Subject: Bunker cranes for our slag and scrap halls

We build recycling halls and need a standard overhead crane with an orange-peel grab, complete with its runway. It empties a concrete pit of slag and heavy scrap into a hopper. We expect to order 12 a year.

The grab must carry 1.8 t of material, with no more than 3 t hanging on the hoist. An operator in a fixed control room should manage 25 grabs an hour from the far end of the pit. The grab should close within 13 s and must stay shut if the power fails. The halls are roofed, dusty and up to 40 °C.

The building is fixed. The runway rails are 15,000 mm apart, with their heads 14.96 m above the pit floor. Column faces are 15,800 mm apart. Along each side there are three bays of 4.7 m and one of 8.1 m. The lowest roof steel is 2.9 m above the rail heads, and 300 mm must stay clear. We need 13.5 m of travel along the hall, 10.5 m across it and 10.5 m of lift, and the grab must reach the floor. Crane and runway together may weigh 28 t.

Supply is three-phase 380 V, 60 Hz, with 47.5 kW for everything on the crane. Our electrician provides the control cabinet in the switch room; your work starts at a junction box on the runway. Fitters must be able to stand beside the travel drives and the hoist.

We aim at USD 200,000 for each crane with runway, before erection. Our own works will build them. It is an ordinary crane and steelwork shop with machining, plate work, welding and painting, and the usual suppliers of castings, forgings, gears, mouldings and heat treatment. Its largest lathe takes 300 mm diameter by 1 m.

---

**What has to move, and how fast**

25 grabs an hour leave 144 s for each. I choose about 31 m/min for the hoist, 50 along the hall and 30 across it. Two lifts of 10.5 m take 41 s and closing and opening 19 s. Two diagonal moves take about 48 s: each needs 21 s for 10.5 m across and about 3 s for ramps and the end switches. These cut in up to 0.45 m early, but slowing down takes 0.4 m of that. That makes 108 s and leaves 36 s for hoist ramps and aiming.

The worst hanging load is the payload plus a grab estimated at 1.38 t: 3.18 t, or 31.2 kN. That is already over the 3 t allowed, so I size for 3.18 t and report it below.

**Bridge and runway**

1. **Two girders, with the hoist on top.** The rope drum has to stand 2.3 m above the grab's sheaves at the top of the lift, or the ropes leave their grooves at more than about 4°. A single girder with the drum slung 300 mm below it would cut the lift from 11.8 m to about 9.7 m. With two girders the drum sits 1,752 mm above their underside and the ropes hang between them.

2. **Welded boxes, 420 wide and 950 deep.** Flanges are 12 mm and webs 6 mm, which gives 166 kg/m. A rolled HEA 800 is as stiff but weighs 224 kg/m, adds 1.8 t to the pair, and twists easily under a walkway on one side. Half of trolley and load at midspan (108 kNm) plus about 4 t of dead weight (74 kNm) gives 182 kNm / 6.34 × 10⁶ mm³ = 29 N/mm². A 500 mm box would be strong enough, but would sag about 25 mm and need cambered webs. This one sags about 6 mm, so its webs are cut straight, which saves money.

3. **Trolley rail over the inner web.** A wheel brings 14.4 kN on average. With the rail on the flange's middle, the 50 × 40 bar would span 1,080 mm between diaphragms: 14.4 × 1.08 / 4 = 3.9 kNm, or 290 N/mm² if simply supported. Over the web, the load goes straight down.

4. **Stepped girder ends.** Each end sits on top of its end carriage. Eight M20 bolts hold the joint together but don't carry the weight. The bridge travels in pieces.

5. **Wheels of 250 mm tread.** Their 290 mm flanges are what the lathe can turn. With the trolley at its left end, the two wheels there carry about 9.4 t / 4 + 5.9 t × 0.90 / 2 = 5.0 t each, or 49 kN. On the 54 mm flat of the rail that is 49,000 / (250 × 54) = 3.6 N/mm². Guide rollers with 2 mm play steer the left carriage only, and the right wheels have 10 mm each way for errors in span.

6. **Runway beams 600 × 300.** Two such wheels on the 8.1 m bay give 107 kNm, or 27 N/mm². One depth for all bays keeps the corbels level. Packers set the height, and slots of 15 mm each way set the gauge.

**Getting the travel drives above the deck**

7. **Bridge: two 2.2 kW gearmotors with an open gear stage.** The axles lie level with the drive decks, so a gearmotor on the axle would collide with the deck. An 18 : 90 pair of module 6 lifts the motor shaft 212 mm above it, and the motor comes off upward. The two give 2 × 12 Nm × 27.5 × 0.92 / 0.125 m = 4.9 kN. With half of the 13.5 t crane on the driven wheels, that needs a friction of 0.07.

8. **Trolley: two 0.55 kW hollow-shaft gearmotors.** There is room on these axles. They give 2 × 3 Nm × 37 × 0.93 / 0.1 m = 2.1 kN for 5.9 t. The near wheels guide. The far ones have 12 mm wider treads and take up 6 mm of gauge error. The frame's ends reach to 12 mm above the rail and catch the trolley if a wheel breaks.

**Lifting on four falls**

9. **12 mm rope, 7.8 kN in each fall.** Two falls would need a 17 mm rope for the same stress and a drum of about 425 mm, hence 6.6 kNm. Four falls need 31.2 kN × 0.075 m = 2.34 kNm. Motor and reducer give 245 Nm × 17.9 × 0.94 = 4.1 kNm, within the reducer's 4.5. Motor peaks and the brake can bring about 7 kNm, so the maker must confirm its short-time rating, or a larger reducer is needed. A 22 kW motor would hold the load too; 30 kW leaves reserve for constant starting. The 400 Nm brake holds three times the load.

10. **Drum in two halves.** It is 1,960 mm long and the lathe takes 1 m. Two 980 mm barrels are centred on a backing ring and butt welded through the wall. A barrel coupling at the reducer lets the drum tilt, so its far bearing doesn't fight the reducer's. About 2.5 grooved turns remain at the lowest point.

**A grab that fits the power supply**

11. **Motor-hydraulic grab.** A rope-closed grab needs a second winch able to lift the full load. Two 30 kW winches and the travel drives make 65.5 kW. One hoist, an 11 kW pump and the travel drives make 46.5 kW.

12. **Five tines.** Five 80 mm cylinders with 393 mm stroke take 9.9 l, and 52 l/min closes them in 11.4 s. Six would take 13.7 s, which is too slow. Four would need shells about 790 mm wide instead of 660 for the same circle, and wide edges dig badly.

13. **Forces.** At 120 bar each cylinder pushes 60 kN. Its shortest arm is 287 mm, which gives 17.3 kNm, or 14 kN at a point 1.2 m from the pivot. Cylinder and tip forces added are 75 kN, or 17 N/mm² on two 45 mm bronze bushes and a 50 mm pin. All five pull the body apart with 302 kN. The 508 × 15 motor case takes this at about 19 N/mm² on average beside its windows. The cylinders push 0.2 m outside its wall, though; that bending and the notches at the window corners must be calculated before the grab is released. Pilot checks hold the grab shut without power.

**Cables that follow**

14. **The rope drum drives the cable drum by chain.** A motor of its own would take the installed ratings past 47.5 kW. With 15 : 48 teeth it pays out 0.3 % more than the grab falls. A torque limiter slips at 130 Nm, 540 N on the cable.

15. **Festoons feed bridge and trolley.** Power and signal cables share the same saddles. Nobody rides on the crane, so encoders, limit switches, a load pin and a tilt sensor report to the control room. Steel tubes run inside the grab, with hoses to the cylinders.

**How the pieces are made**

- Girders, carriages, frames, corbels and grab body: cut plate and sawn sections, welded. At 12 cranes a year, casting patterns would not pay.
- Bearing rings: welded in, then faced and bored in line, so that welding distortion doesn't reach the axles.
- Wheels: turned from 42CrMo4. Axles: C45, keyed.
- Bridge gears: hobbed by a supplier, since the 552 mm wheel is too large for the works' lathe; C45 wheel, 42CrMo4 pinion.
- Tines: S355 cheeks and rolled shells on a 25 mm wear-steel spine.
- Gear hoods, block cowl and cylinder guards: bent sheet.
- Bought: motors, reducer, brake, coupling, bearings, cylinders, pump, valves, crane rail, festoon carriers, sensors.

**Order of assembly**

1. Weld corbels to the columns; level and bolt the beams; lay and clip the rails.
2. Weld each girder upside down on its top flange; add walkway and decks.
3. Weld and bore the carriages; fit the wheels; bolt on the girders; add cages, drives, hoods and the trolley's festoon; lift the bridge on.
4. Hang the runway festoon.
5. Build the trolley: frame, wheels, equaliser, rope drum, brake, reducer, motor, cable drum, chain. Lift it on.
6. Build the grab: body, power pack, tines, cylinders, sheave block.
7. Reeve, wire, fill with oil, set the limits and load-test.

For service, the chain guard lifts off after two bolts, and the pump line is reached through a 260 mm hand hole under the tank.

**Check against the brief**

- 1.8 t within 3 t on the hoist: **missed**. 3.18 t hangs on the ropes. The drive carries it, but at 3 t the payload is 1.62 t until the grab loses 180 kg. The tine cheeks, motor case, tank, lids, lugs and sheave block hold about 0.6 t of plate; making it a third thinner must save that, and their strength has to be worked out again.
- Filling the grab: **missed** with loose slag and loose scrap, **to be tested** with solid heavy pieces. It holds an estimated 0.6 m³, so 1.8 t needs material of 3 t/m³. Loose slag reaches about 2 at most, or 1.2 t a grab, and loose heavy scrap only about 1. The closed shells also leave gaps of about 0.2 m halfway down, where small slag runs out. Larger shells would make the grab heavier still, so I ask the buyer: how fine is the slag, and must every grab bring 1.8 t, or is that the heaviest load?
- 25 grabs an hour: **to be tested**; 108 s calculated before hoist ramps and aiming.
- Closing within 13 s: **met**, 11.4 s at the pump's full flow; it takes longer if scrap jams a tine and the relief valve opens. Shut without power: **met**.
- Rails, columns and bays: **met** for rails, 15,000 mm apart, and for beams and corbels, drawn for column faces 15,800 mm apart and bays of 4.7 and 8.1 m. Eleven of the runway festoon's twelve hangers also need a wall or rail between the columns, and the beams' top flanges need side ties to the columns. Both are still **to be agreed** with the building's engineer.
- Travel: **met**, 15.1 m along and 11.6 m across between the stop switches.
- Lift: **met**, 11.8 m. Reaching the floor: **met**. Open points stop 75 mm above it and closing carries them up to 490 mm lower, so on a bare floor the operator must hoist while closing.
- Roof: **met**. The highest cables are 2.55 m above the rail heads, 0.35 m below the steel, although the trolley's festoon hangs high enough for its loops to clear the rear decks' rails.
- 28 t: 23.5 t estimated, **to be weighed**.
- 380 V, 60 Hz, from a junction box on the runway: **met**; the motors are wound for it and the cables start at that box. 47.5 kW: **to be tested**. The ratings add up to 46.5 kW of motors and 0.95 kW of lamps, hoist brake and signals. Motor losses, the travel motors' brakes, valves and sensors come on top. The hoist needs only about 17 kW of its 30 at full load, which leaves room for these, but starting peaks must be measured.
- Dust and 40 °C: **to be tested**. Wheel and sheave bearings are sealed, but there is no oil cooler; at 25 grabs an hour the pump runs 19 s in every 144, which can put up to 1.5 kW into the oil. Whether the tank sheds that in a 40 °C hall has to be worked out first; if it doesn't, the grab needs a cooler.
- Standing access: **missed** in part. Decks lie beside the bridge drives, and the walkway beside the hoist's reducer. The hoist motor begins 730 mm inside the walkway's edge, behind the reducer, and the trolley drives are reached only from below, from the right-hand cage. The trolley must carry railed platforms beside the hoist motor and its own drives. The roof steel is only 1.47 m above its frame, so they must hang lower, between the girders, for a fitter to stand upright; their place and weight have to be worked out, and they may use some of the 1.1 m of spare travel across. Posts of 1,280 mm bring the rails of walkway and decks to today's 1,100 mm; posts of 1 m would leave them 279 mm short. The stairs' hoops are as high. The edge strips stand 101 mm above the decks as toe boards, and boards close the inner ends of drive and rear decks. Towards the end carriages these decks still have none: boards there would block the bolts of the girder joints, so they must be made to go on after them. The cages have edges of 101 mm, and rails of 1,100 mm towards the pit. Their rail towards the end carriage is only 883 mm high, because the fitter climbs over it from the ladder; a higher one with a gate has to be worked out before hand-over.
- USD 200,000: **not costed**; served by straight webs, plate weldments, stock drives and a drum that fits the works' lathe.
- 12 a year: suits these processes.

Other trade-offs: small bridge wheels load the rail harder than larger ones would; the open gears need regular grease; the drum's seam needs an ultrasonic test.

The model that follows still has the heavy grab, a trolley without platforms, the cages' low rails at the ladders and decks without boards at their outer ends. I won't release the crane before platforms, gates and boards are drawn in, nor the grab before it is lighter, its strength has been calculated and the buyer has answered about its filling.

design.py (build123d, millimetres) builds the pieces and their assembly, and ends with product, the parts list, where each made piece names the folder of its shop programs. Its other words: bodies: what moves as one, the first standing still; joins: how the copies of a body hold; joints: a tree, each at 0 in the pose drawn; stops: copies that meet at the end of a range; loops: pins that close a linkage; couples: gears, screws, belts and cables; cables: drawn only; order: each copy with the way it comes from, and how far; show: about six seconds of the product at work; stands: false if it is held, hung or bolted down; mounted: what a wall, door or bench holds; digs: goes into the ground; carries: the load of its use; yearly: how many are made in a year; spec: the ratings, loads, sizes and flows of such a product; drives: what moves each axis; tools: tool points with their payload. Part 1 of 5:

FILE: design.py
"""Double-girder bunker crane, 1.8 / 3 t, with a five-tine motor-hydraulic orange-peel grab."""

import functools
import math
import re
from types import SimpleNamespace as Sizes

from build123d import *


# ---------------------------------------------------------------- sizes
# Heights count from the girders' underside, y from the middle of the bridge.
SPAN = 15000

# Runway
RUN_Z, RUN_H, RUN_W, RUN_FLANGE_T, RUN_WEB_T = -780, 600, 300, 20, 12
RUN_TOP, RUN_WEB_H = RUN_Z + RUN_H, RUN_H - 2 * RUN_FLANGE_T
RUN_START, SHORT_BAY, LONG_BAY = -10450, 4700, 8100
STIFFENER_W, STIFFENER_T, STIFFENER_INSET = 135, 10, 30
RUN_STOPS = (-9000, 11500)
RAIL_H, RAIL_FOOT, RAIL_HEAD, RAIL_TOE, RAIL_ROOT, RAIL_WEB = 140, 114, 70, 11, 27, 14.5  # crane rail, 43 kg/m
RAIL_NECK, RAIL_L, RAIL_Z = (98, 107), (RUN_STOPS[1] - RUN_STOPS[0]) / 2, RUN_TOP + RAIL_H
CLIPS, CLIP_REACH, CLIP_W, CLIP_L = 16, 20, 60, 70  # pairs on a length of rail
FISH_X, FISH_L, FISH_HOLES, FISH_Z = (10, 28), 600, (80, 230), 62  # the holes count from the rail's end
STOP_T, RUN_STOP_H, KNEE_T = 20, 470, 15
WALL_X, CORBEL_L, CORBEL_H, CORBEL_KNEE, RUN_BOLTS = 7900, 530, 420, 350, (90, 100)  # the bolts, from a beam's end and middle
PACKER_T, RUN_ADJUST = 10, 15  # the beams are levelled by their packers, and set to gauge in the corbels' slots

# Festoons
TRACK_H, TRACK_W, TRACK_T = 100, 40, 5  # two channels back to back
RUN_TRACK = Sizes(x=-7600, z=1950, start=-9800, length=5150, count=4, tow=-1580, pitch=1130, carriers=6, sag=970)
BRIDGE_TRACK = Sizes(y=2010, z=2200, start=-7150, length=4800, count=3, tow=1230, pitch=1235, carriers=8, sag=430)  # the loops clear the rear decks' rails
HANGERS_Y = (-9600, -7900, -6100, -3650, -1950, 300, 1900, 3550, 5200, 6750, 8150, 9300)
HANGER, HANGER_T, HANGER_OUT, HANGER_IN = 60, 6, WALL_X + RUN_TRACK.x, 380
BRACKETS_X = (-7020, -6430, -5475, -4420, -3360, -2240, -1270, 0, 1270, 2240, 3360, 4420, 5475, 6430)  # those at 5475 also hold the rear decks' end rails
BRACKET_Y, BRACKET_ARM, TIE_RAIL_Z = 1585, 500, 1720
CARRIER_HALF, SADDLE_R, SADDLE_DROP, TOW_DROP = 124, 85, 200, 70
TOW_POST, TOW_BLOCK_L, TOW_PIPE, TOW_PIPE_T, TOW_BEND, TOW_TOP = 50, 60, 48.3, 3.2, 120, 2430
TOW_PIN, TOW_PIN_L, TOW_GAP, TOW_WINDOW = 25, 125, 30, (26, 70)  # the pin floats 22 up or down and 30 in or out in its carrier

# Girders
GIRDER_Y, GIRDER_W, GIRDER_H, FLANGE_T, WEB_T, WEB_OUT = 1400, 420, 950, 12, 6, 160
GIRDER_END, JOINT_X, JOINT_T, JOINT_W, SPLICE_X = 7620, 7355, 20, 620, 270
JOINT_BOLTS = [(y, z) for y in (-255, 255) for z in (55, 145, 235, 325)]
BAY, DIAPHRAGMS, DIAPHRAGM_FOOT = 1080, 13, 42
WEB_ANGLE, WEB_ANGLE_L, WEB_ANGLE_Z = 50, 4800, 600
GUSSET_PITCH, GUSSETS, GUSSET, GUSSET_L = 360, 39, 45, 150
DOUBLER, DOUBLER_T = (120, 60), 6  # where brackets meet the girders' thin plates
TRACK_Y, BAR_W, BAR_H, BAR_L = 1250, 50, 40, 5000  # the trolley's rail, over the inner web
BAR_TOP = GIRDER_H + BAR_H
TROLLEY_STOPS = (-7090, 7275)
CAM_X, CAM_Z, CAM, CAM_L = 1190, 830, 120, 160  # the far girder's two cams reference the trolley's encoder
LIMIT, LIMIT_L, LIMIT_GAP, LIMIT_HOLES = 40, 118, 15, ((-15, 45), (15, 105))  # limit switch to EN 50041
# Each travel has two switches: one on a cam slows it to a tenth, both on it stop it, this far before the buffers meet
OVERRUN, BRIDGE_LIMITS_Y, TROLLEY_CAM_Z = 150, (-1850, -550), 780
LIMIT_BAR, LIMIT_BAR_T, LIMIT_BAR_Z, LIMIT_Y, RUN_CAM_X = 50, 12, (35, 525), 1140, -7647
CONDUIT_D, CONDUIT_T, CONDUIT_L, CONDUIT_PITCH, CONDUIT_X, CONDUITS_Z = 26.9, 2, 3400, 3460, -5320, (265, 360)
SADDLES_X, FLEX_D = [170 + 2490 * k for k in range(-2, 3)], 20  # the lower conduit's saddles; the lamps' flexible conduit
TRAY_X, TRAY_W, TRAY_H, TRAY_L = -7340, 120, 40, 2900

# End carriages
CARRIAGE_Y, CARRIAGE_L, CARRIAGE_W, CARRIAGE_TOP, CARRIAGE_FOOT = -180, 4880, 240, 400, -12
CARRIAGE_WEB_T, CARRIAGE_SOLE_T, PAD_T, PAD_H = 8, 10, 25, 380
WHEELS_Y, BUFFER_Z, BRIDGE_BUFFER_L = (-2330, 1970), 200, 100
GUIDE_D, GUIDE_PLAY, GUIDE_BAR, GUIDE_BAR_T, GUIDE_INSET = 52, 2, (50, 70), 15, 55  # on the left carriage
KEYS = {35: (10, 8, 5, 3.3), 45: (14, 9, 5.5, 3.8), 48: (14, 9, 5.5, 3.8), 50: (14, 9, 5.5, 3.8), 55: (16, 10, 6, 4.3),
        60: (18, 11, 7, 4.4), 65: (18, 11, 7, 4.4), 80: (22, 14, 9, 5.4)}  # DIN 6885 by shaft: width, height, depth in shaft, depth in hub
PITCH, FINE = {5: 0.8, 8: 1.25, 10: 1.5, 12: 1.75, 16: 2, 20: 2.5}, 1.5  # fittings have the fine pitch
HEADS = {5: (8, 3.5), 8: (13, 5.3), 10: (16, 6.4), 12: (18, 7.5), 16: (24, 10), 20: (30, 12.5)}  # ISO 4017: across flats, height
LOCKS, WASHERS = {12: (19.5, 13, 2.5), 16: (25.4, 17, 3.4)}, {16: (30, 17, 3), 20: (37, 21, 3)}  # wedge-lock and plain: outside, bore, thickness
PRESS, BEARING_PRESS, PLAY = 0.04, 0.025, 0.08
# The bridge wheel is the largest that the lathe swings
BRIDGE_SET = Sizes(name="Bridge", tread=250, flange=290, gap=90, corner=5, half=62, seat=65, key=100, collar=72, journal=55,
                   bearing=100, bearing_w=31, race=74, web=100, ring=190, ring_t=22, spigot=124, flange_t=16, bolt=12,
                   screw="Bolt M12x35", pcd=158, seal=72, web_t=CARRIAGE_WEB_T, stub=45, stub_fit=PRESS, stub_z=170, stub_l=48, stub_key=40)  # bearing 22211
TROLLEY_SET = Sizes(name="Trolley", tread=200, flange=230, gap=54, corner=4, half=44, seat=48, key=70, collar=55, journal=40,
                    bearing=80, bearing_w=28, race=57, web=75, ring=150, ring_t=18, spigot=100, flange_t=13, bolt=10,
                    screw="Bolt M10x30", pcd=126, seal=56, web_t=10, stub=35, stub_fit=-0.02, stub_z=123, stub_l=88, stub_key=70)  # bearing 22208
FLOATING_SET = Sizes(**{**vars(TROLLEY_SET), "gap": 66})  # the near wheels guide; the far ones take up 6 mm of error in the gauge
HOUSING_END, HOUSING_RECESS, HOUSING_FLOAT, SEAL_W, SEAL_PRESS, END_BOLT, END_THREAD = 16, 5, 0.5, 8, 0.2, 12, 30
RING_PILOT, RING_FLOOR = 12, -1  # the pilot is so much larger than the ring's bore; the floor clears the outer race
AXLE_Z = RAIL_Z + BRIDGE_SET.tread / 2
MODULE, GEAR_TEETH, PINION_TEETH, GEAR_W, PINION_W, BACKLASH, PINION_BORE = 6, 90, 18, 50, 60, 0.3, 35
GEAR_HOLES, GEAR_HOLE_D, GEAR_HOLE_R = 6, 100, 150
SEAT_W, SEAT_H, SEAT_L, SEAT_T, SEAT_X, GEARMOTOR_H, GEARMOTOR_FEET, GEARMOTOR_FOOT_T = 250, 70, 260, 12, 7120, 132, (160, 190), 23
SEAT_Z, SEAT_ARM, SEAT_ARM_T = 86, (120, 80), 6  # the end carriage carries the seat, clear of the deck
HOOD_W, HOOD_X, HOOD_Y, HOOD_L, HOOD_H, HOOD_T, HOOD_BOLTS, HOOD_BOLT_X = 320, 7400, -2600, 650, 150, 3, 440, 7525
SKIRT, SKIRT_Z = (135, 260), 300  # behind the gears
MAST_X, MAST_Z, MAST_ARM = 7390, (300, 1380), 340

# Walkway, platforms and cages; the chequer pattern of the decks is left off
RIB_H, RIB_W, RIB_T, DECK_T, FASCIA_H, FASCIA_T, STRINGER_H = 60, 50, 5, 4, 165, 6, 30  # the fascias are the toe boards too
WALKWAY = Sizes(name="Walkway", length=8690, bars=2, depth=990, z=760, stringer=640, post_top=1868)
DRIVE_DECK = Sizes(name="Drive", length=2920, bars=1, depth=1070, z=72, stringer=600, post_top=1180, x=4330, ribs=(4355, 5420, 6300, 7000))
REAR_DECK = Sizes(name="Rear", length=1845, bars=1, depth=740, z=72, stringer=390, post_top=1180, x=5455, ribs=(5475, 6340, 7030))
DECK_TOP, WEB_Y = DRIVE_DECK.z + DECK_T, GIRDER_Y + WEB_OUT
POST, POST_T, POST_L, TOP_RAIL, KNEE_RAIL, RAIL_DROPS, CAP_T = 40, 3, 1280, 33.7, 21.3, (20, 530), 2
STAIR_RUN, STAIR_Y, STAIR_W, STAIR_T, TREAD_T, TREADS = 600, -2200, 600, 6, 10, ((325, 305), (128, 535))
HOOP, HOOP_T, HOOP_BEND, HOOP_PATH = 26.9, 2.3, 70, ((0, 1851), (200, 1851), (730, 1340), (0, 1340))
CAGE_X, CAGE_W, CAGE_Y, CAGE_L, CAGE_Z, CAGE_LIP = 6550, 620, -1170, 1850, -570, 105
CAGE_ARM, CAGE_ARM_Z, LADDER_Y, RUNGS_Z = 60, 350, (-700, -200), (-270, 30, 330)
CAGE_RAILS_Z, CAGE_END_RAILS_Z = ((18, 518), (-120, 300)), (-50, 548)  # inner and outer side; the ladder leads over the outer rails
SIGN_T, SAFETY_SIGNS_X, SAFETY_SIGN_Z = 2, (-3240, -1650, 0, 1650, 3240), 1673
NAME_SIGN, LOAD_SIGN, NUMBER_SIGN = (-5830, 290), (5845, 290), (740, 535)  # middles: x, z
LAMPS_X, STEM_L, STEM_TOP, LAMP_BOLT = (-950, 4265), 1020, 760, (25, 16)  # the bolt's seat, from the stem's end
LAMP_BRACKET, LAMP_BRACKET_Z, U_BOLTS_Z, U_BOLT_L = (60, 330), 605, (545, 665), 32
BALLAST, BALLASTS_X, BALLAST_Y, FLEX_X = (400, 130, 200), (-430, 3860), -2450, ((-50, -50), (3250, 3340))  # the flexible conduits, at the web and at the fascia
RETURN_PATH, RAIL_STUB_L = ((0, 0), (80, 0), (80, -540)), 160  # how the drive decks' top rails end, left and right
SIGNALS_X, SIGNAL_Y, PAD, BOSS_T = (-980, 980), -1720, 60, 12
BOX_W, BOX_D, BOX_H, BOX_EARS, BOX_BAR_T = 400, 200, 400, 450, 12  # junction boxes
RUNWAY_BOX_Y, BRIDGE_BOX, TROLLEY_BOX = -9800, (-6250, -1720), (1250, -850)

# Trolley; x counts from the grab's axis
TROLLEY_X = 2850
FRAME_X, FRAME_Z, FRAME_TOP, FRAME_WEB_T, FRAME_W, FRAME_PLATE_T, FRAME_END_T = (-960, 1335), 1060, 1380, TROLLEY_SET.web_t, 200, 12, 15
DROP_LUG, DROP = 80, 12  # the frame's ends sweep the rail, and catch the trolley if a wheel breaks
TROLLEY_WHEELS_X, TROLLEY_AXLE_Z, TROLLEY_BUFFER_Z, TROLLEY_BUFFER_L = (-700, 950), BAR_TOP + TROLLEY_SET.tread / 2, 1250, 65
FRAME_DECK, CROSS_L = FRAME_TOP + FRAME_PLATE_T, 2 * (TRACK_Y - TROLLEY_SET.web)
CROSS_BOX, CROSS_BOX_X, CROSS_BEAM, CROSS_BEAM_T, CROSS_BEAMS_X = (500, 200), -700, 160, 8, (470, 1250)
TORQUE_EAR, TORQUE_BLOCK, TORQUE_BUSH = (-135, 150), 40, Sizes(d=40, length=40, rubber=32, sleeve=20)  # the ear, from the driven axle
ROPE_D, DRUM_X, DRUM_Z, DRUM_D, DRUM_BORE, BARREL_L = 12, -150, 1752, 299, 249, 980
GROOVE_PITCH, GROOVE_TURNS, GROOVE_R, GROOVE_ROOT, GROOVE_START = 14, 28, 6.5, 289, 200
CREST_D, SKIM_Z = 298, (185, 190, 605, 610)  # the crests between the grooves are skimmed
DRUM_R = (GROOVE_ROOT + ROPE_D) / 2  # to the middle of the rope
DISC_T, DISCS_Z, DISC_SEAT, SEAT_DEPTH, PILOT_PLAY = 20, (795, 950), 252, 15, 0.05  # the tail's two discs, from the barrel's inner end
BEVEL, ROOT_FACE, BACKING_BORE, DRUM_FLANGE, DRUM_HUB, DRUM_HUB_T = 12, 1, 230, 360, 296, 40
TAIL_SEAT, TAIL_COLLAR, TAIL_NECK, TAIL_Y, STUB_D, SHRINK, DRUM_WASHER_T = 110, 120, 90, 790, 95, 0.06, 12
COUPLING = Sizes(flange=280, flange_t=12, pilot=180, depth=42, cover=44, pcd=250, bolts=10, hub=110, length=100, bore=80, key=90)  # barrel coupling, size 50
DRUM_GUARD, DRUM_GUARD_L, DRUM_GUARD_ANGLE, DRUM_GUARD_Y, ROPE_GAP = 48.3, 1160, 165, 150, 4  # guards stand a third of the rope off
CLAMP_Y, CLAMP_ANGLES = 650, (50, 90)
REDUCER = Sizes(centres=560, middle=325, height=330, half=140, bore=80, feet=(-355, 775), feet_y=90, input=45)
MOTOR = Sizes(face=-830, height=225, shaft=60, shaft_l=140, feet_x=356, feet_y=(149, 460), brake_y=-1012, brake_feet=424)  # frame 225 M
MOTOR_X, BED_T, BED_Y, BED_W = DRUM_X - REDUCER.centres, 20, (-1090, -320), 480
PEDESTAL_FOOT, PEDESTAL_HEAD, PEDESTAL_W, PEDESTAL_T, PLUMMER_H, PLUMMER_BOLTS, PILLOW_H, PILLOW_BOLTS = 600, 340, 130, 20, 95, 260, 70, 184
PLUMMER_FOOT, PILLOW_FOOT, PILLOW_W = 32, 25, 66
PEDESTAL_Z, PLUMMER_BORE, TAIL_D, ENCODER_SHAFT = DRUM_Z - PLUMMER_H, 70, 50, 20
REEL_X, REEL_Z, REEL_D, REEL_T, REEL_Y, REEL_FLANGE, REEL_FLANGE_T = 837, PEDESTAL_Z + PILLOW_H, 457, 5, (-500, 1050), 560, 8
REEL_SHAFT, REEL_SHAFT_T, REEL_SHAFT_L, REEL_OUTLET_Y, GRAB_CABLE_D, REEL_TURNS = 76.1, 10, 2340, 340, 26, 10
JOURNAL = Sizes(d=60, bore=30, collar=70, spigot=55.8, spigot_l=100, end=1390)  # of the cable drum
GLAND_BOSS = (44, 40)
REEL_R = (REEL_D + GRAB_CABLE_D) / 2
CHAIN_Y, CHAIN_PITCH, CHAIN_ROLLER, SPROCKETS = 1366, 25.4, 15.88, (15, 48)  # chain 16B: 110 links want 988 between centres
CHAIN_CENTRES = math.hypot(REEL_X - DRUM_X, REEL_Z - DRUM_Z)
GUARD_R, GUARD_T, GUARD_W, GUARD_Y, GUARD_FEET_X, GUARD_FOOT_L, GUARD_SILL = (95, 228), 2, 55, 1394, (220, 440), 100, 1470
STAND_Z, STAND_Y, STAND_PAD, LINK_X, LINK_L, LINK_LUG_T = 1597, 1470, (200, 120), 80, 100, 6
EQUALISER_X, EQUALISER_Z, EQUALISER_HALF, EQUALISER_GAP = 300, 1560, 175, 60
EQUALISER_TOE, EQUALISER_NOTCH_R = 30, 12  # its sides reach down the cross beam's wall
ROPE_GUARD_Z, ROPE_EYE, ROPE_EYE_HOLE, ROPE_EYE_BORE = 1395, (293, 132), 70, 60  # a fall sways 6 degrees in its eye, at any height
SHEAVE_D, SHEAVE_PITCH, SHEAVE_W, SHEAVE_BORE, SHEAVE_PIN, SHEAVE_FLANK = 298, 270, 46, 95, 60, 22.5  # bearing SL04 5012
LIFT = (-700, 11100)
TOP_WEIGHT = Sizes(x=210, y=-83, z=-282, d=130, bore=60, h=90, ears=100)  # the block lifts it 90 above the top of the range

# Grab; heights count from the tines' pivots
GRAB_Z, TINES, TINE_SWING, FIRST_TINE = -3120, 5, 65, 90
PIVOT_R, PIVOT_PIN, RAM_PIN, RAM_TOP, RAM_EYE = 270, 50, 40, (450, 860), (310, 202)  # the eye counts from the pivot
RAM_L = math.dist(RAM_TOP, (PIVOT_R + RAM_EYE[0], RAM_EYE[1]))
RAM_D, ROD_D, RAM_EYE_W, RAM_PADS, RAM_PAD_X, RAM_PORT = 95, 45, 96, (210, 500), 62, (-75, 22, 330)
RAM_GUARD_L, RAM_GUARD_W, RAM_GUARD_H, RAM_GUARD_T = 410, 112, 50, 3
CHEEK_GAP, CHEEK_T, EYE_R, BOSS_D, BOSS_L, BUSH_D, BUSH_L, BUSH_COLLAR = 100, 15, 62, 90, 140, 60, 45, (80, 3.7)
ARM_W, STRIP_T, SPINE_T = CHEEK_GAP + 2 * CHEEK_T, 10, 25
SHELL_CENTRE, SHELL_R, SHELL_T, SHELL_ANGLES, SHELL_HALF = (380, -385), 650, 12, (52, -28.5), (330, 215, 20)
BACK_CENTRE, BACK_R, BACK_START, CHEEK_END, SPINE_START, SPINE_END = (590, -290), 540, 108, 52, 72, -30
BELLY_START, BELLY_R = (30, -54), 1100
SPINE_TAIL, SPINE_NOSE = 8, 12  # inside the arm, the spine runs so many degrees along the belly, and ends so high
LUG_GAP, LUG_T, LUG_R = 148, 20, 70
LUG_HEAD, LUG_KNEE, LUG_CLIP = 62, 200, 20  # the pivots' lugs run up to the tank's lid, under the case's wall
TANK_D, TANK_T, TANK_Z, FLOOR_T, TANK_LID_D, TANK_LID_T, PUMP_HOLE, PUMP_PCD = 406, 10, (-60, 400), 15, 560, 20, 230, 265
CASE_D, CASE_T, CASE_Z, CROWN_D, CROWN_T, CROWN_HOLE = 508, 15, (420, 945), 840, 20, 440
CROWN_TOP, LID_D, LID_T, LID_PCD, LID_BOLTS = CASE_Z[1] + CROWN_T, 600, 20, 546, 10
NECK_D, NECK_T, HEAD_Z, HEAD, HEAD_T = 324, 10, 1195, (470, 400), 20
HOSE_D, MAIN_R, MAINS_Z, HOSE_X, PORTS_Z, RISERS_Y, UNION_L = 16, 212, (770, 830), (-100, -45), (525, 595), (-144, -169), 40
GASKET_T, GASKET_GAP, TANK_BOSS, TANK_BOSS_T, FILLER, WEEP = 2, 1.7, 50, 15, (126, 365), (0, 222, 21)  # the filler's angle and height
HAND_HOLE, COVER_D, COVER_PCD, COVER_BOLTS = 260, 340, 305, 8  # under the tank
PANEL, PANEL_T, PANEL_BOX_X, PANEL_BOX_Z, PANEL_EARS = (320, 270), 10, 80, 555, 236
UNION_ROOM, LEAD_HOLE = 30, (50, PANEL_BOX_Z, 50)  # in the panel
HATCHES, HATCH_Z, HATCH_SPAN, HATCH_H, WINDOW_CLIP = (54, 126), 525, 34, 150, 20  # angles; they let the motor's air out, and a hand in
GRILLE = Sizes(t=3, span=48, high=186, slots=7, slot=(30, 10), pitch=20, bolts=(21, 60))  # spans in degrees
CASE_WINDOWS = [(262, 50, 560, 140), *[(angle, HATCH_SPAN, HATCH_Z, HATCH_H) for angle in HATCHES]]  # angle, span, z, height
NECK_VENTS, NECK_VENT_D, CROWN_BOLTS = 8, 50, [(side * 58, -375) for side in (-1, 1)]
TANK_FITTINGS, SIGHT_Z, CABLE_HOLE = {"breather": (-103, 142), "level": (103, 142), "tilt": (-180, 0)}, 330, (125, -325)
RELIEF_D, RELIEF_W, RELIEF_DISC, RELIEF_Z, RELIEF_T = 139.7, 70, 220, 1085, 8
RELIEF_X = round(REEL_X - REEL_R - (RELIEF_D + GRAB_CABLE_D) / 2)
BLOCK_Z, BLOCK_R, BLOCK_FOOT, BLOCK_GAP, SHEAVES_Y, HANG_X, HANG_Z = 1860, 205, 1230, 170, 55, 130, 1320
TIES = ((0, 177), (-177, 0), (177, 0), (-150, -200), (150, -200))
COWL_R, COWL_T, COWL_SKIRT, COWL_SLOT = 196, 3, 330, (47, 28, 25)  # slot: degrees from the top, degrees long, from this y out to the cheek
TROUGH_T, TROUGH_DRAIN = 4, (20, 40)  # under the sheaves; the drain, in degrees and across
NIPPLE_TAP, GREASE_Z = 12, 80  # the grease way opens between the bushes
KEEPER, KEEPER_T, KEEPER_BOLTS, KEEPER_DEPTH, PIN_END = (76, 30), 6, 50, 7, 16

S235, S355, C45, ALLOY, BRONZE = "mild steel S235", "structural steel S355", "steel C45", "alloy steel 42CrMo4", "phosphor bronze"
WEAR = "wear steel 450 HB"
ORANGE, YELLOW, WHITE, BLACK, SHELL_BROWN = "#f08a14 paint", "#eda812 paint", "white paint", "#222428 paint", "#4a3a34 paint"
BLUE, MACHINE, GREY, STEEL, DARK, ZINC = "#7f9cc8 paint", "#25384a paint", "#b9bdbf paint", "steel", "blackened steel", "zinc steel"
X, Y, Z = Vector(1, 0, 0), Vector(0, 1, 0), Vector(0, 0, 1)
SIDES = (-1, 1)
STANDING = (Align.CENTER, Align.CENTER, Align.MIN)
HANGING = (Align.CENTER, Align.CENTER, Align.MAX)

# ---------------------------------------------------------------- the parts list and the stock shapes
PIECES = {}


def title(make):
    return re.sub(r" m(\d)", r" M\1", make.__name__[5:].replace("_", " ").capitalize())


def made(material, finish):
    def enter(make):
        PIECES[title(make)] = {"folder": make.__name__[5:], "material": material, "finish": finish}
        return make
    return enter


def bought(name, finish=None, kg=None, **more):
    def enter(make):
        PIECES[title(make)] = {"bought": name, **({"finish": finish, "grams": round(1000 * kg)} if finish else {}), **more}
        return make
    return enter


def stud(d, length, pitch=None):
    """A bought part's own threaded stud, below its seat."""
    return [{"male": True, "d": d, "pitch": pitch or PITCH[d], "from": [0, 0, 0], "to": [0, 0, -length]}]


def socket(d, start, end):
    return {"male": False, "d": d, "pitch": PITCH[d], "from": list(start), "to": list(end)}


def polar(radius, angle, centre=(0, 0)):
    return (centre[0] + radius * math.cos(math.radians(angle)), centre[1] + radius * math.sin(math.radians(angle)))


def heading(angle):
    return Vector(*polar(1, angle), 0)


def arc(centre, radius, start, end):
    return ThreePointArc(*[polar(radius, a, centre) for a in (start, (start + end) / 2, end)])


def circle_of(count, pcd, d, start=45):
    return [(*polar(pcd / 2, start + 360 * k / count), d) for k in range(count)]


def cut_holes(holes):
    for x, y, d in holes:
        with Locations((x, y)):
            Circle(d / 2, mode=Mode.SUBTRACT)


def plate(outline, t, holes=()):
    """Plate, centred on z = 0. The outline is a diameter, a length and width, or corners; holes are (x, y, d)."""
    with BuildPart() as part:
        with BuildSketch(Plane.XY.offset(-t / 2)):
            if not isinstance(outline, (tuple, list)):
                Circle(outline / 2)
            elif len(outline) == 2:
                Rectangle(*outline)
            else:
                Polygon(*outline, align=None)
            cut_holes(holes)
        extrude(amount=t, dir=Z)
    return part.part


def section(kind, length, holes=(), **size):
    """A sawn length of stock, centred on z = 0. Holes are (mouth, outward direction, d, depth)."""
    s = Sizes(**size)
    with BuildPart() as part:
        with BuildSketch(Plane.XY.offset(-length / 2)):
            if kind == "rect":
                RectangleRounded(s.w, s.h, s.r) if "r" in size else Rectangle(s.w, s.h)
            elif kind == "tube":
                Circle(s.d / 2)
                Circle(s.d / 2 - s.wall, mode=Mode.SUBTRACT)
            elif kind == "box":
                RectangleRounded(s.w, s.h, 2 * s.wall)
                RectangleRounded(s.w - 2 * s.wall, s.h - 2 * s.wall, s.wall, mode=Mode.SUBTRACT)
            elif kind == "angle":
                Polygon((0, 0), (s.w, 0), (s.w, s.wall), (s.wall, s.wall), (s.wall, s.h), (0, s.h), align=None)
            else:  # channel, its back on y = 0
                Rectangle(s.w, s.h, align=(Align.CENTER, Align.MIN))
                with Locations((0, s.wall)):
                    Rectangle(s.w - 2 * s.wall, s.h, align=(Align.CENTER, Align.MIN), mode=Mode.SUBTRACT)
        extrude(amount=length)
        for mouth, outward, d, depth in holes:
            with Locations(Plane(origin=mouth, z_dir=outward)):
                Hole(d / 2, depth)
    part.part.stock = {"type": kind, "length": length, "holes": list(holes), **size}
    return part.part


def fold(t, steps):
    """The section of bent sheet: from the origin along +x, its metal toward +y. A step is a straight, or (degrees, inner radius)."""
    spot, way = Vector(0, 0), 0
    with BuildSketch() as sketch:
        with BuildLine():
            Line(spot, spot + heading(90) * t)
            for step in steps:
                if isinstance(step, tuple):
                    centre = spot + heading(way + 90) * (step[1] + t)
                    for radius in (step[1], step[1] + t):
                        ThreePointArc(*[centre + heading(way - 90 + step[0] * k / 2) * radius for k in range(3)])
                    way += step[0]
                    spot = centre + heading(way - 90) * (step[1] + t)
                else:
                    for side in (0, t):
                        Line(*[spot + heading(way + 90) * side + heading(way) * run for run in (0, step)])
                    spot += heading(way) * step
            Line(spot, spot + heading(way + 90) * t)
        make_face()
    return sketch.sketch


def trough(t, wide, high):
    """The steps of a U with these outside sizes, bent at a radius of one thickness."""
    return (high - 2 * t, (90, t), wide - 4 * t, (90, t), high - 2 * t)


def turned(*corners):
    """The half section of a round piece, from (diameter, z) or (diameter, z, chamfer)."""
    with BuildSketch(Plane.XZ) as sketch:
        Polygon(*[(c[0] / 2, c[1]) for c in corners], align=None)
        for d, z, size in (c for c in corners if len(c) == 3):
            chamfer(sketch.vertices().sort_by_distance((d / 2, z, 0))[0], size)
    return sketch.sketch


def ring(outer, bore, z0, z1, edge=0):
    """The half section of a plain ring."""
    return turned(*[(d, z, edge) if edge else (d, z) for d, z in ((bore, z0), (outer, z0), (outer, z1), (bore, z1))])


def tapped(d, depth):
    """The room of a blind tapped hole below z = 0, with its pilot and the drill's point."""
    core, floor = round(d - PITCH[d], 1), depth + 3 * PITCH[d]
    with BuildPart(mode=Mode.PRIVATE) as room:
        revolve(turned((0, 0), (0, -floor - 0.3 * core), (core, -floor), (core, -depth), (d, -depth), (d, 0)), Axis.Z)
    return room.part


def keyseat(d, z, length):
    """The outline of a key's seat on the +x side of a shaft, at the seat's floor."""
    with BuildSketch(Plane.YZ.offset(d / 2 - KEYS[d][2]), mode=Mode.PRIVATE) as sketch:
        with Locations((0, z)):
            SlotOverall(length, KEYS[d][0], rotation=90)
    return sketch.sketch


def keyway(d):
    """The outline of a hub's keyway toward +x."""
    with BuildSketch(mode=Mode.PRIVATE) as sketch:
        Rectangle(d / 2 + KEYS[d][3], KEYS[d][0] + 0.04, align=(Align.MIN, Align.CENTER))
    return sketch.sketch


def keeper_holes(centre, pin, way=90):
    """The two tapped holes of a keeper plate that lies on that side of a pin."""
    middle = polar(pin / 2 - KEEPER_DEPTH + KEEPER[1] / 2, way, centre)
    return [(*polar(KEEPER_BOLTS / 2, way + turn, middle), 8) for turn in (-90, 90)]


def block(x, y, z, mode=Mode.ADD):
    """A box between those limits, in the part that is being built."""
    with Locations((sum(x) / 2, sum(y) / 2, sum(z) / 2)):
        Box(abs(x[1] - x[0]), abs(y[1] - y[0]), abs(z[1] - z[0]), mode=mode)


def rod(d, start, way, length, mode=Mode.ADD):
    """A cylinder from a point along a direction, in the part that is being built."""
    with Locations(Plane(origin=start, z_dir=way)):
        Cylinder(d / 2, length, align=STANDING, mode=mode)


def hull(first, second, apart):
    """The outline round two circles on the x axis."""
    lean = math.degrees(math.acos((first - second) / apart))
    with BuildSketch(mode=Mode.PRIVATE) as sketch:
        with BuildLine():
            ThreePointArc(polar(first, lean), (-first, 0), polar(first, -lean))
            ThreePointArc(polar(second, -lean, (apart, 0)), (apart + second, 0), polar(second, lean, (apart, 0)))
            for side in SIDES:
                Line(polar(first, side * lean), polar(second, side * lean, (apart, 0)))
        make_face()
    return sketch.sketch


# ---------------------------------------------------------------- runway and festoon tracks
CORBEL_X, CORBEL_WEB_H = WALL_X - RUN_FLANGE_T - CORBEL_L / 2, CORBEL_H - 2 * RUN_FLANGE_T


@made(S355, BLUE)
def make_corbel_flange():
    with BuildPart() as part:
        with BuildSketch(Plane.XY.offset(-RUN_FLANGE_T / 2)):
            Rectangle(CORBEL_L, RUN_W)
            with Locations((SPAN / 2 - CORBEL_X, 0)), GridLocations(2 * RUN_BOLTS[1], 2 * RUN_BOLTS[0], 2, 2):
                SlotCenterToCenter(2 * RUN_ADJUST, 22, mode=Mode.SUBTRACT)
        extrude(amount=RUN_FLANGE_T)
    return part.part


@made(S235, BLUE)
def make_packer():
    """Its thickness is chosen on site, from 5 to 20"""
    return plate((RUN_W, RUN_W), PACKER_T, [(x * RUN_BOLTS[1], y * RUN_BOLTS[0], 22) for x in SIDES for y in SIDES])


@made(S355, BLUE)
def make_corbel_web():
    return plate((CORBEL_L, CORBEL_WEB_H), RUN_WEB_T)


@made(S355, BLUE)
def make_corbel_stiffener():
    return plate((STIFFENER_W, CORBEL_WEB_H), STIFFENER_T)


@made(S355, BLUE)
def make_corbel_knee():
    return plate([(0, 0), (-CORBEL_KNEE, 0), (-CORBEL_KNEE, -20), (-20, -CORBEL_KNEE), (0, -CORBEL_KNEE)], RUN_FLANGE_T)


@made(S355, BLUE)
def make_corbel_plate():
    """Welded to the building's column."""
    return plate((RUN_W + 40, CORBEL_H + CORBEL_KNEE + 40), RUN_FLANGE_T)


def bay_flange(length):
    return plate((length, RUN_W), RUN_FLANGE_T, [(x * (length / 2 - RUN_BOLTS[0]), y * RUN_BOLTS[1], 22) for x in SIDES for y in SIDES])


@made(S355, YELLOW)
def make_short_bay_flange():
    return bay_flange(SHORT_BAY)


@made(S355, YELLOW)
def make_short_bay_web():
    return plate((SHORT_BAY, RUN_WEB_H), RUN_WEB_T)


@made(S355, YELLOW)
def make_long_bay_flange():
    return bay_flange(LONG_BAY)


@made(S355, YELLOW)
def make_long_bay_web():
    return plate((LONG_BAY, RUN_WEB_H), RUN_WEB_T)


@made(S355, YELLOW)
def make_runway_stiffener():
    half, clip = RUN_WEB_H / 2, 20  # clipped to clear the flange seams
    return plate([(0, clip - half), (clip, -half), (STIFFENER_W, -half), (STIFFENER_W, half), (clip, half), (0, half - clip)], STIFFENER_T)


def rail_gap(x):
    """The top of the rail's foot and the underside of its head, so far from its middle."""
    run = x - RAIL_WEB / 2
    return (RAIL_ROOT - 2 * run * (RAIL_ROOT - RAIL_TOE) / (RAIL_FOOT - RAIL_WEB), RAIL_NECK[0] + 2 * run * (RAIL_NECK[1] - RAIL_NECK[0]) / (RAIL_HEAD - RAIL_WEB))


@bought("crane rail 43 kg/m, 10.25 m, drilled for fishplates", DARK, 450, material="steel")
def make_runway_rail():
    half = [(RAIL_FOOT / 2, 0), (RAIL_FOOT / 2, RAIL_TOE), (RAIL_WEB / 2, RAIL_ROOT), (RAIL_WEB / 2, RAIL_NECK[0]), (RAIL_HEAD / 2, RAIL_NECK[1]),
            (RAIL_HEAD / 2, RAIL_H - 8), (RAIL_HEAD / 2 - 8, RAIL_H)]
    with BuildPart() as part:
        add(plate(half + [(-x, y) for x, y in reversed(half)], RAIL_L))
        for end in SIDES:
            for z in FISH_HOLES:
                rod(24, (-RAIL_WEB, FISH_Z, end * (RAIL_L / 2 - z)), X, 2 * RAIL_WEB, Mode.SUBTRACT)
    return part.part


@bought("fishplate for crane rail 43 kg/m, four holes", DARK, 6.5, material="steel")
def make_fishplate():
    """It wedges between the rail's foot and head."""
    with BuildPart() as part:
        add(plate([(x, rail_gap(x)[k]) for k in (0, 1) for x in FISH_X[::1 - 2 * k]], FISH_L))
        for side in SIDES:
            for z in FISH_HOLES:
                rod(22, (0, FISH_Z, side * z), X, 2 * FISH_X[1], Mode.SUBTRACT)
    return part.part


@bought("adjustable crane rail clip: weld-on base, wedge top with 10 mm of side adjustment, bolt M16 and nut", DARK, 1, material="steel")
def make_rail_clip():
    """x = 0 is the edge of the rail's foot, and y is up. With its top off, the rail lifts out."""
    nose = rail_gap(RAIL_FOOT / 2 - CLIP_REACH)[0]
    with BuildPart() as part:
        add(plate([(0, 0), (CLIP_W, 0), (CLIP_W, 16), (CLIP_W - 8, 16), (CLIP_W - 8, 34), (-CLIP_REACH, 34), (-CLIP_REACH, nose), (0, RAIL_TOE)], CLIP_L))
        with BuildSketch(Plane.XZ.offset(-34)):
            with Locations((CLIP_W / 2 - 4, 0)):
                RegularPolygon(HEADS[16][0] / 2, 6, major_radius=False)
        extrude(amount=-15)
    return part.part


@made(S355, YELLOW)
def make_runway_stop():
    return plate((200, RUN_STOP_H), STOP_T)


@made(S355, YELLOW)
def make_runway_stop_knee():
    return plate([(0, 0), (210, 0), (210, 30), (30, RUN_STOP_H - 30), (0, RUN_STOP_H - 30)], KNEE_T)


@made(S235, ORANGE)
def make_runway_track():
    return section("channel", RUN_TRACK.length, w=TRACK_H, h=TRACK_W, wall=TRACK_T)


@made(S235, ORANGE)
def make_track_hanger():
    return section("angle", HANGER_OUT + HANGER_IN, w=HANGER, h=HANGER, wall=HANGER_T)


@made(S235, ORANGE)
def make_hanger_knee():
    return plate([(0, 0), (-220, 0), (-20, -290), (0, -290)], HANGER_T)


@made(S235, ORANGE)
def make_bridge_track():
    return section("channel", BRIDGE_TRACK.length, w=TRACK_H, h=TRACK_W, wall=TRACK_T)


@made(S235, ORANGE)
def make_bracket_post():
    return section("box", BRIDGE_TRACK.z + TRACK_H - GIRDER_H - DOUBLER_T, w=POST, h=POST, wall=POST_T)


@made(S235, ORANGE)
def make_bracket_arm():
    return section("box", BRACKET_ARM, w=POST, h=POST, wall=POST_T)


TOW_POST_L = RUN_TRACK.z - TOW_DROP - TOW_BLOCK_L / 2 - GIRDER_H - DOUBLER_T


@made(S235, ORANGE)
def make_tow_post():
    return section("box", TOW_POST_L, w=TOW_POST, h=TOW_POST, wall=4)


@made(S235, ORANGE)
def make_tow_block():
    holes = [((TOW_POST / 2, 0, 0), X, TOW_PIN, TOW_POST), ((0, TOW_POST / 2, 0), Y, 8, (TOW_POST - TOW_PIN) / 2 + 2)]
    return section("rect", TOW_BLOCK_L, holes, w=TOW_POST, h=TOW_POST)


@made(C45, ZINC)
def make_tow_pin():
    with BuildPart() as part:
        revolve(turned((0, -TOW_PIN_L), (TOW_PIN - 0.1, -TOW_PIN_L, 2), (TOW_PIN - 0.1, 0), (TOW_PIN + 8, 0), (TOW_PIN + 8, 12, 1), (0, 12)), Axis.Z)
    return part.part


def carrier(rolling, towed=False):
    """A cable saddle that hangs on the track's lower flange; z = 0 is the track's underside, y runs along it."""
    with BuildPart() as part:
        block((-CARRIER_HALF, CARRIER_HALF), (-70, 70), (-30, -22))
        for side in SIDES:
            block((side * 44, side * 49), (-90, 90), (-22, 60))
            block((side * (CARRIER_HALF - 5), side * CARRIER_HALF), (-SADDLE_R, SADDLE_R), (-SADDLE_DROP, -22))
            rod(30, (0, side * 70, -26), Y * side, 45)  # rubber buffer
            for y in (-60, 60) if rolling else ():
                rod(50, (side * 10, y, TRACK_T + 25), X * side, 26)
                rod(16, (side * 36, y, TRACK_T + 25), X * side, 8)
                rod(22, (side * (TRACK_W + 11.5), y, -22), Z, 30)  # guide roller
                rod(24, (0, y, -12.5), X * side, 30)  # anti-lift roller
            if not rolling:
                block((side * 10, side * 44), (-60, 60), (TRACK_T, TRACK_T + 15))
        if not rolling:
            block((-30, 30), (-60, 60), (-22, 0))
        with BuildSketch(Plane.YZ):
            with Locations((0, -SADDLE_DROP)):
                Circle(SADDLE_R)
                Circle(SADDLE_R - 4, mode=Mode.SUBTRACT)
                Rectangle(200, 100, align=(Align.CENTER, Align.MAX), mode=Mode.SUBTRACT)
        extrude(amount=CARRIER_HALF - 5, both=True)
        if towed:
            with Locations((CARRIER_HALF - 6, 0, -TOW_DROP)):
                Box(12, TOW_WINDOW[0] + 30, TOW_WINDOW[1] + 16)
                Box(12, *TOW_WINDOW, mode=Mode.SUBTRACT)
    return part.part


@bought("festoon cable trolley for a 100 mm I-beam", ORANGE, 7, material="steel")
def make_cable_carrier():
    return carrier(True)


@bought("festoon towing trolley with tow window, for a 100 mm I-beam", ORANGE, 7.3, material="steel")
def make_towing_carrier():
    return carrier(True, towed=True)


@bought("festoon end clamp for a 100 mm I-beam", ORANGE, 6, material="steel")
def make_end_clamp():
    return carrier(False)


# ---------------------------------------------------------------- girders
WEB_IN, WEB_TOP, SHOULDER_Z = WEB_OUT - WEB_T, GIRDER_H - FLANGE_T, CARRIAGE_TOP + FLANGE_T


@made(S355, ORANGE)
def make_top_flange():
    return plate((2 * GIRDER_END, GIRDER_W), FLANGE_T)


@made(S355, ORANGE)
def make_bottom_flange():
    return plate((2 * JOINT_X, GIRDER_W), FLANGE_T)


def web_plate(start):
    """From the butt seam to the girder's end."""
    end = GIRDER_END - WEB_T  # cut straight, without camber
    return plate([(start, FLANGE_T), (JOINT_X, FLANGE_T), (JOINT_X, SHOULDER_Z), (end, SHOULDER_Z), (end, WEB_TOP), (start, WEB_TOP)], WEB_T)


@made(S355, ORANGE)
def make_girder_web():
    return web_plate(-SPLICE_X)


@made(S355, ORANGE)
def make_short_girder_web():
    return web_plate(SPLICE_X)


@made(S355, ORANGE)
def make_diaphragm():
    notch, clip = WEB_IN - WEB_ANGLE - 5, 30
    half = [(WEB_IN, DIAPHRAGM_FOOT), (WEB_IN, WEB_ANGLE_Z - 5), (notch, WEB_ANGLE_Z - 5), (notch, WEB_ANGLE_Z + WEB_ANGLE + 5),
            (WEB_IN, WEB_ANGLE_Z + WEB_ANGLE + 5), (WEB_IN, WEB_TOP - clip), (WEB_IN - clip, WEB_TOP)]
    return plate(half + [(-y, z) for y, z in reversed(half)], WEB_T)


@made(S235, ORANGE)
def make_web_angle():
    return section("angle", WEB_ANGLE_L, w=WEB_ANGLE, h=WEB_ANGLE, wall=5)


@made(S355, ORANGE)
def make_joint_plate():
    return plate((JOINT_W, CARRIAGE_TOP), JOINT_T, [(y, z - CARRIAGE_TOP / 2, 22) for y, z in JOINT_BOLTS])


@made(S355, ORANGE)
def make_girder_seat():
    return plate((GIRDER_END - JOINT_X, GIRDER_W), FLANGE_T)


@made(S355, ORANGE)
def make_girder_cap():
    return plate((2 * WEB_OUT, WEB_TOP - SHOULDER_Z), WEB_T, [(0, 0, 12)])  # the hole vents the box


@made(S235, ORANGE)
def make_flange_gusset():
    return section("angle", GUSSET_L, w=GUSSET, h=GUSSET, wall=5)


@made(S355, ORANGE)
def make_doubler():
    return plate(DOUBLER, DOUBLER_T)


@made(S355, STEEL)
def make_trolley_rail():
    return section("rect", BAR_L, w=BAR_W, h=BAR_H, r=TROLLEY_SET.corner)


@made(S355, ORANGE)
def make_trolley_stop():
    half = [(BAR_W / 2, BAR_H), (BAR_W / 2, 0), (60, 0), (60, TROLLEY_BUFFER_Z + 60 - GIRDER_H)]
    return plate(half + [(-y, z) for y, z in reversed(half)], STOP_T)


@made(S355, ORANGE)
def make_trolley_stop_knee():
    return plate([(0, 0), (150, 0), (150, 20), (20, 300), (0, 300)], KNEE_T)


@made(S235, ORANGE)
def make_limit_cam():
    return section("angle", CAM_L, w=CAM, h=CAM, wall=8)


RUN_CAM_L = BRIDGE_LIMITS_Y[1] - BRIDGE_LIMITS_Y[0] + OVERRUN
TROLLEY_CAM_L = CROSS_BEAMS_X[1] - CROSS_BEAMS_X[0] + OVERRUN


@made(S235, ORANGE)
def make_trolley_cam():
    return section("angle", TROLLEY_CAM_L, w=CAM, h=CAM, wall=8)


@made(S235, YELLOW)
def make_runway_cam():
    return section("box", RUN_CAM_L, w=POST, h=POST, wall=POST_T)


@made(S235, ORANGE)
def make_limit_bar():
    """y counts from the switch's face."""
    return plate([(side * LIMIT_BAR / 2, y) for side, y in zip((-1, 1, 1, -1), sorted(2 * LIMIT_BAR_Z))], LIMIT_BAR_T, [(x, y, 5) for x, y in LIMIT_HOLES])


@made(S235, ORANGE)
def make_conduit():
    return section("tube", CONDUIT_L, d=CONDUIT_D, wall=CONDUIT_T)


@bought("weld-on saddle for 3/4 inch conduit", ORANGE, 0.06, material="steel")
def make_conduit_saddle():
    """The pipe runs along z, and the web lies on y = 0."""
    with BuildPart() as part:
        with BuildSketch():
            with Locations((0, CONDUIT_D / 2)):
                Circle(CONDUIT_D / 2 + 3)
            Rectangle(CONDUIT_D + 6, CONDUIT_D / 2, align=(Align.CENTER, Align.MIN))
            Rectangle(CONDUIT_D + 40, 3, align=(Align.CENTER, Align.MIN))
            with Locations((0, CONDUIT_D / 2)):
                Circle(CONDUIT_D / 2, mode=Mode.SUBTRACT)
                Rectangle(CONDUIT_D, CONDUIT_D, align=(Align.CENTER, Align.MAX), mode=Mode.SUBTRACT)
        extrude(amount=20, both=True)
    return part.part


def bush(hole, bore, collar, length, flange):
    """It is pushed into a hole below z = 0."""
    with BuildPart() as part:
        revolve(turned((bore, -length), (hole + PRESS, -length, 0.5), (hole + PRESS, 0), (collar, 0), (collar, flange, 0.5), (bore, flange, 0.5)), Axis.Z)
    return part.part


@bought("edge bush for 3/4 inch conduit", "black plastic", 0.002, material="TPE")
def make_conduit_bush():
    return bush(CONDUIT_D - 2 * CONDUIT_T, 20.4, CONDUIT_D - 0.5, 10, 2)


@bought("grommet for 3/4 inch conduit, 7 mm cable", "black rubber", 0.006, material="rubber EPDM")
def make_stem_grommet():
    return bush(CONDUIT_D - 2 * CONDUIT_T, 7, CONDUIT_D - 0.5, 10, 3)


@made(S235, ORANGE)
def make_cable_tray():
    return section("channel", TRAY_L, w=TRAY_W, h=TRAY_H, wall=4)


# ---------------------------------------------------------------- walkway, platforms, cages, signs and lamps
RIB_FOLD = (RIB_H - 2 * RIB_T, (90, RIB_T), RIB_W - 2 * RIB_T)
NOTCH_W = RIB_T + 0.4


def rib(deck):
    with BuildPart() as part:
        extrude(fold(RIB_T, RIB_FOLD), (deck.depth - DOUBLER_T) / 2, both=True)
        with Locations((0, 0, deck.stringer - (deck.depth + DOUBLER_T) / 2)):
            Box(2 * STRINGER_H, 4 * RIB_T, NOTCH_W, mode=Mode.SUBTRACT)
    return part.part


def stringer(deck):
    return section("rect", deck.length / deck.bars, w=RIB_T, h=STRINGER_H)


def fascia(deck):
    return section("rect", deck.length / deck.bars, w=FASCIA_T, h=FASCIA_H)


def top_rail(deck):
    return section("tube", deck.length / deck.bars, d=TOP_RAIL, wall=2.6)


def knee_rail(length):
    return section("tube", length, d=KNEE_RAIL, wall=2)


@made(S235, ORANGE)
def make_walkway_deck():
    return plate((WALKWAY.length, WALKWAY.depth), DECK_T)


@made(S235, ORANGE)
def make_walkway_rib():
    return rib(WALKWAY)


@made(S235, ORANGE)
def make_walkway_stringer():
    return stringer(WALKWAY)


@made(S235, ORANGE)
def make_walkway_fascia():
    return fascia(WALKWAY)


@made(S235, ORANGE)
def make_top_rail_cap():
    return plate(TOP_RAIL, CAP_T)


@made(S235, ORANGE)
def make_knee_rail_cap():
    return plate(KNEE_RAIL, CAP_T)


@made(S235, ORANGE)
def make_walkway_top_rail():
    return top_rail(WALKWAY)


@made(S235, ORANGE)
def make_walkway_knee_rail():
    return knee_rail(WALKWAY.length / WALKWAY.bars)


@made(S235, ORANGE)
def make_drive_deck():
    return plate((DRIVE_DECK.length, DRIVE_DECK.depth), DECK_T)


@made(S235, ORANGE)
def make_drive_rib():
    return rib(DRIVE_DECK)


@made(S235, ORANGE)
def make_drive_stringer():
    return stringer(DRIVE_DECK)


@made(S235, ORANGE)
def make_drive_fascia():
    return fascia(DRIVE_DECK)


@made(S235, ORANGE)
def make_drive_top_rail():
    return top_rail(DRIVE_DECK)


@made(S235, ORANGE)
def make_drive_knee_rail():
    return knee_rail(DRIVE_DECK.length / DRIVE_DECK.bars)


@made(S235, ORANGE)
def make_rear_deck():
    return plate((REAR_DECK.length, REAR_DECK.depth), DECK_T)


@made(S235, ORANGE)
def make_rear_rib():
    return rib(REAR_DECK)


@made(S235, ORANGE)
def make_rear_stringer():
    return stringer(REAR_DECK)


@made(S235, ORANGE)
def make_rear_fascia():
    return fascia(REAR_DECK)


@made(S235, ORANGE)
def make_rear_top_rail():
    return top_rail(REAR_DECK)


@made(S235, ORANGE)
def make_rear_knee_rail():
    return knee_rail(REAR_DECK.length / REAR_DECK.bars)


REAR_END_L, CAGE_END_L = REAR_DECK.depth + FASCIA_T + POST - DOUBLER_T, CAGE_W + 2 * POST
CAGE_ARM_L, CAGE_STAY_L = SPAN / 2 - BRIDGE_SET.web - CAGE_X + POST, GIRDER_W / 2 - WEB_OUT - DOUBLER_T
CAGE_FOLD, HOOD_FOLD = trough(DECK_T, CAGE_W, CAGE_LIP), trough(HOOD_T, HOOD_L, HOOD_H + HOOD_T)


@made(S235, ORANGE)
def make_rear_end_rail():
    return knee_rail(REAR_END_L)


def end_board(deck):
    """The toe board across a deck's inner end."""
    return plate((deck.depth - DOUBLER_T, FASCIA_H), FASCIA_T)


@made(S235, ORANGE)
def make_drive_end_board():
    return end_board(DRIVE_DECK)


@made(S235, ORANGE)
def make_rear_end_board():
    return end_board(REAR_DECK)

@made(S235, ORANGE)
def make_post():
    return section("box", POST_L, w=POST, h=POST, wall=POST_T)


@made(S235, ORANGE)
def make_stair_string():
    top = WALKWAY.z + DECK_T
    return plate([(0, top), (0, top - 165), (STAIR_RUN - 150, DECK_TOP), (STAIR_RUN, DECK_TOP)], STAIR_T)


@made(S235, ORANGE)
def make_stair_tread():
    return plate((140, STAIR_W), TREAD_T)


def bent_tube(corners, d, wall, radius):
    with BuildPart() as part:
        with BuildLine() as path:
            FilletPolyline(*corners, radius=radius)
        with BuildSketch(Plane(origin=corners[0], z_dir=Vector(corners[1]) - Vector(corners[0]))):
            Circle(d / 2)
            Circle(d / 2 - wall, mode=Mode.SUBTRACT)
        sweep(path=path.line)
    return part.part


@made(S235, ORANGE)
def make_stair_hoop():
    return bent_tube(HOOP_PATH, HOOP, HOOP_T, HOOP_BEND)


@made(S235, ORANGE)
def make_top_rail_return():
    return bent_tube(RETURN_PATH, TOP_RAIL, 2.6, HOOP_BEND)


@made(S235, ORANGE)
def make_top_rail_stub():
    return section("tube", RAIL_STUB_L, d=TOP_RAIL, wall=2.6)


@made(S235, ORANGE)
def make_cage_floor():
    with BuildPart() as part:
        extrude(fold(DECK_T, CAGE_FOLD), CAGE_L / 2, both=True)
    return part.part


@made(S235, ORANGE)
def make_cage_toe_bar():
    return section("rect", CAGE_W - 4 * DECK_T, w=FASCIA_T, h=CAGE_LIP)


@made(S235, ORANGE)
def make_cage_end_rail():
    return knee_rail(CAGE_END_L)


@made(S235, ORANGE)
def make_rung():
    return section("tube", LADDER_Y[1] - LADDER_Y[0] - POST, d=TOP_RAIL, wall=2.6)


@made(S235, ORANGE)
def make_cage_arm():
    return section("box", CAGE_ARM_L, w=CAGE_ARM, h=CAGE_ARM, wall=4)


@made(S235, ORANGE)
def make_cage_stay():
    return section("rect", CAGE_STAY_L, w=8, h=POST)


@made(S235, WHITE)
def make_safety_sign():
    return plate((400, 380), SIGN_T)


@made(S235, WHITE)
def make_name_sign():
    return plate((1540, 400), SIGN_T)


@made(S235, WHITE)
def make_load_sign():
    return plate((1050, 380), SIGN_T)


@made(S235, WHITE)
def make_number_sign():
    return plate((1110, 310), SIGN_T)


@made(S235, GREY)
def make_lamp_stem():
    return section("tube", STEM_L, [((CONDUIT_D / 2, 0, LAMP_BOLT[1] - STEM_L / 2), X, 8.5, CONDUIT_D / 2)], d=CONDUIT_D, wall=CONDUIT_T)


U_BOLT_HALF = (CONDUIT_D + 8) / 2


@made(S235, ORANGE)
def make_lamp_bracket():
    return plate(LAMP_BRACKET, FASCIA_T, [(side * U_BOLT_HALF, z - LAMP_BRACKET_Z, 9) for side in SIDES for z in U_BOLTS_Z])


@bought("U-bolt pipe clamp M8 for 3/4 inch pipe", ZINC, 0.05,
        threads=[{**stud(8, 0)[0], "from": [side * U_BOLT_HALF, 0, -8], "to": [side * U_BOLT_HALF, 0, -U_BOLT_L]} for side in SIDES])
def make_stem_clamp():
    with BuildPart() as part:
        with BuildSketch():
            with Locations((-U_BOLT_HALF, 0)):
                Circle(4)
        revolve(axis=Axis.Y, revolution_arc=180)
        for side in SIDES:
            rod(8, (side * U_BOLT_HALF, 0, 0), -Z, U_BOLT_L)
    return part.part


@bought("floodlight ballast 220 V 400 W in a steel case, with terminals and glands", GREY, 8, material="steel")
def make_ballast():
    with BuildPart() as part:
        Box(*BALLAST, align=STANDING)
        fillet(part.edges().filter_by(Axis.X).group_by(Axis.Z)[-1], 10)
        block((-BOX_EARS / 2 - 15, BOX_EARS / 2 + 15), (-25, 25), (0, 5))
        for side in SIDES:
            rod(9, (side * BOX_EARS / 2, 0, 0), Z, 5, Mode.SUBTRACT)
    return part.part


@bought("pendant floodlight 220 V 400 W with stem socket", "aluminium", 5, material="aluminium",
        threads=[socket(8, (LAMP_BOLT[0], 0, LAMP_BOLT[1]), (CONDUIT_D / 2, 0, LAMP_BOLT[1]))])
def make_floodlight():
    with BuildPart() as part:
        with BuildSketch(Plane.XZ):
            with BuildLine():
                Polyline((50, -80), (42, -10), (24, 0), (24, 32), (CONDUIT_D / 2 + 0.1, 32), (CONDUIT_D / 2 + 0.1, 0), (0, 0), (0, -235), (158, -235),
                         (158, -250), (172, -250), (172, -228), (160, -228))
                ThreePointArc((160, -228), (118, -142), (50, -80))
            make_face()
        revolve(axis=Axis.Z)
        revolve(ring(320, 230, -243, -235), Axis.Z)  # the ring that holds the glass
        with PolarLocations(137, 6):
            rod(14, (0, 0, -243), -Z, 5)  # its screws
        with PolarLocations(165, 3, 30):
            block((-22, 11), (-12, 12), (-254, -226))  # clips
        rod(18, (LAMP_BOLT[0], 0, LAMP_BOLT[1]), -X, 6)
        rod(8, (LAMP_BOLT[0], 0, LAMP_BOLT[1]), -X, LAMP_BOLT[0], Mode.SUBTRACT)
    return part.part


@made(S235, ORANGE)
def make_mounting_pad():
    return plate((PAD, PAD), BOSS_T, [(0, 0, 12)])


@bought("warning horn 220 V 20 W", GREY, 1.5, threads=stud(12, 12))
def make_horn():
    with BuildPart() as part:
        revolve(turned((0, -12), (12, -12), (12, 0), (80, 0), (80, 60), (44, 70), (60, 150), (130, 220), (122, 220), (40, 130), (0, 130)), Axis.Z)
    return part.part


@bought("warning beacon 220 V 10 W", "#c9b7c4 plastic", 1.2, threads=stud(12, 12))
def make_beacon():
    with BuildPart() as part:
        revolve(turned((0, -12), (12, -12), (12, 0), (140, 0), (140, 60), (124, 60), (116, 200, 30), (0, 200)), Axis.Z)
    return part.part


@made(S235, ORANGE)
def make_box_bar():
    return plate((BOX_EARS + 40, 60), BOX_BAR_T, [(side * BOX_EARS / 2, 0, 8) for side in SIDES])


GLANDS = [(x, y) for y in (-50, 50) for x in range(-165, 166, 55)]
GLAND_Z = BOX_H + 30
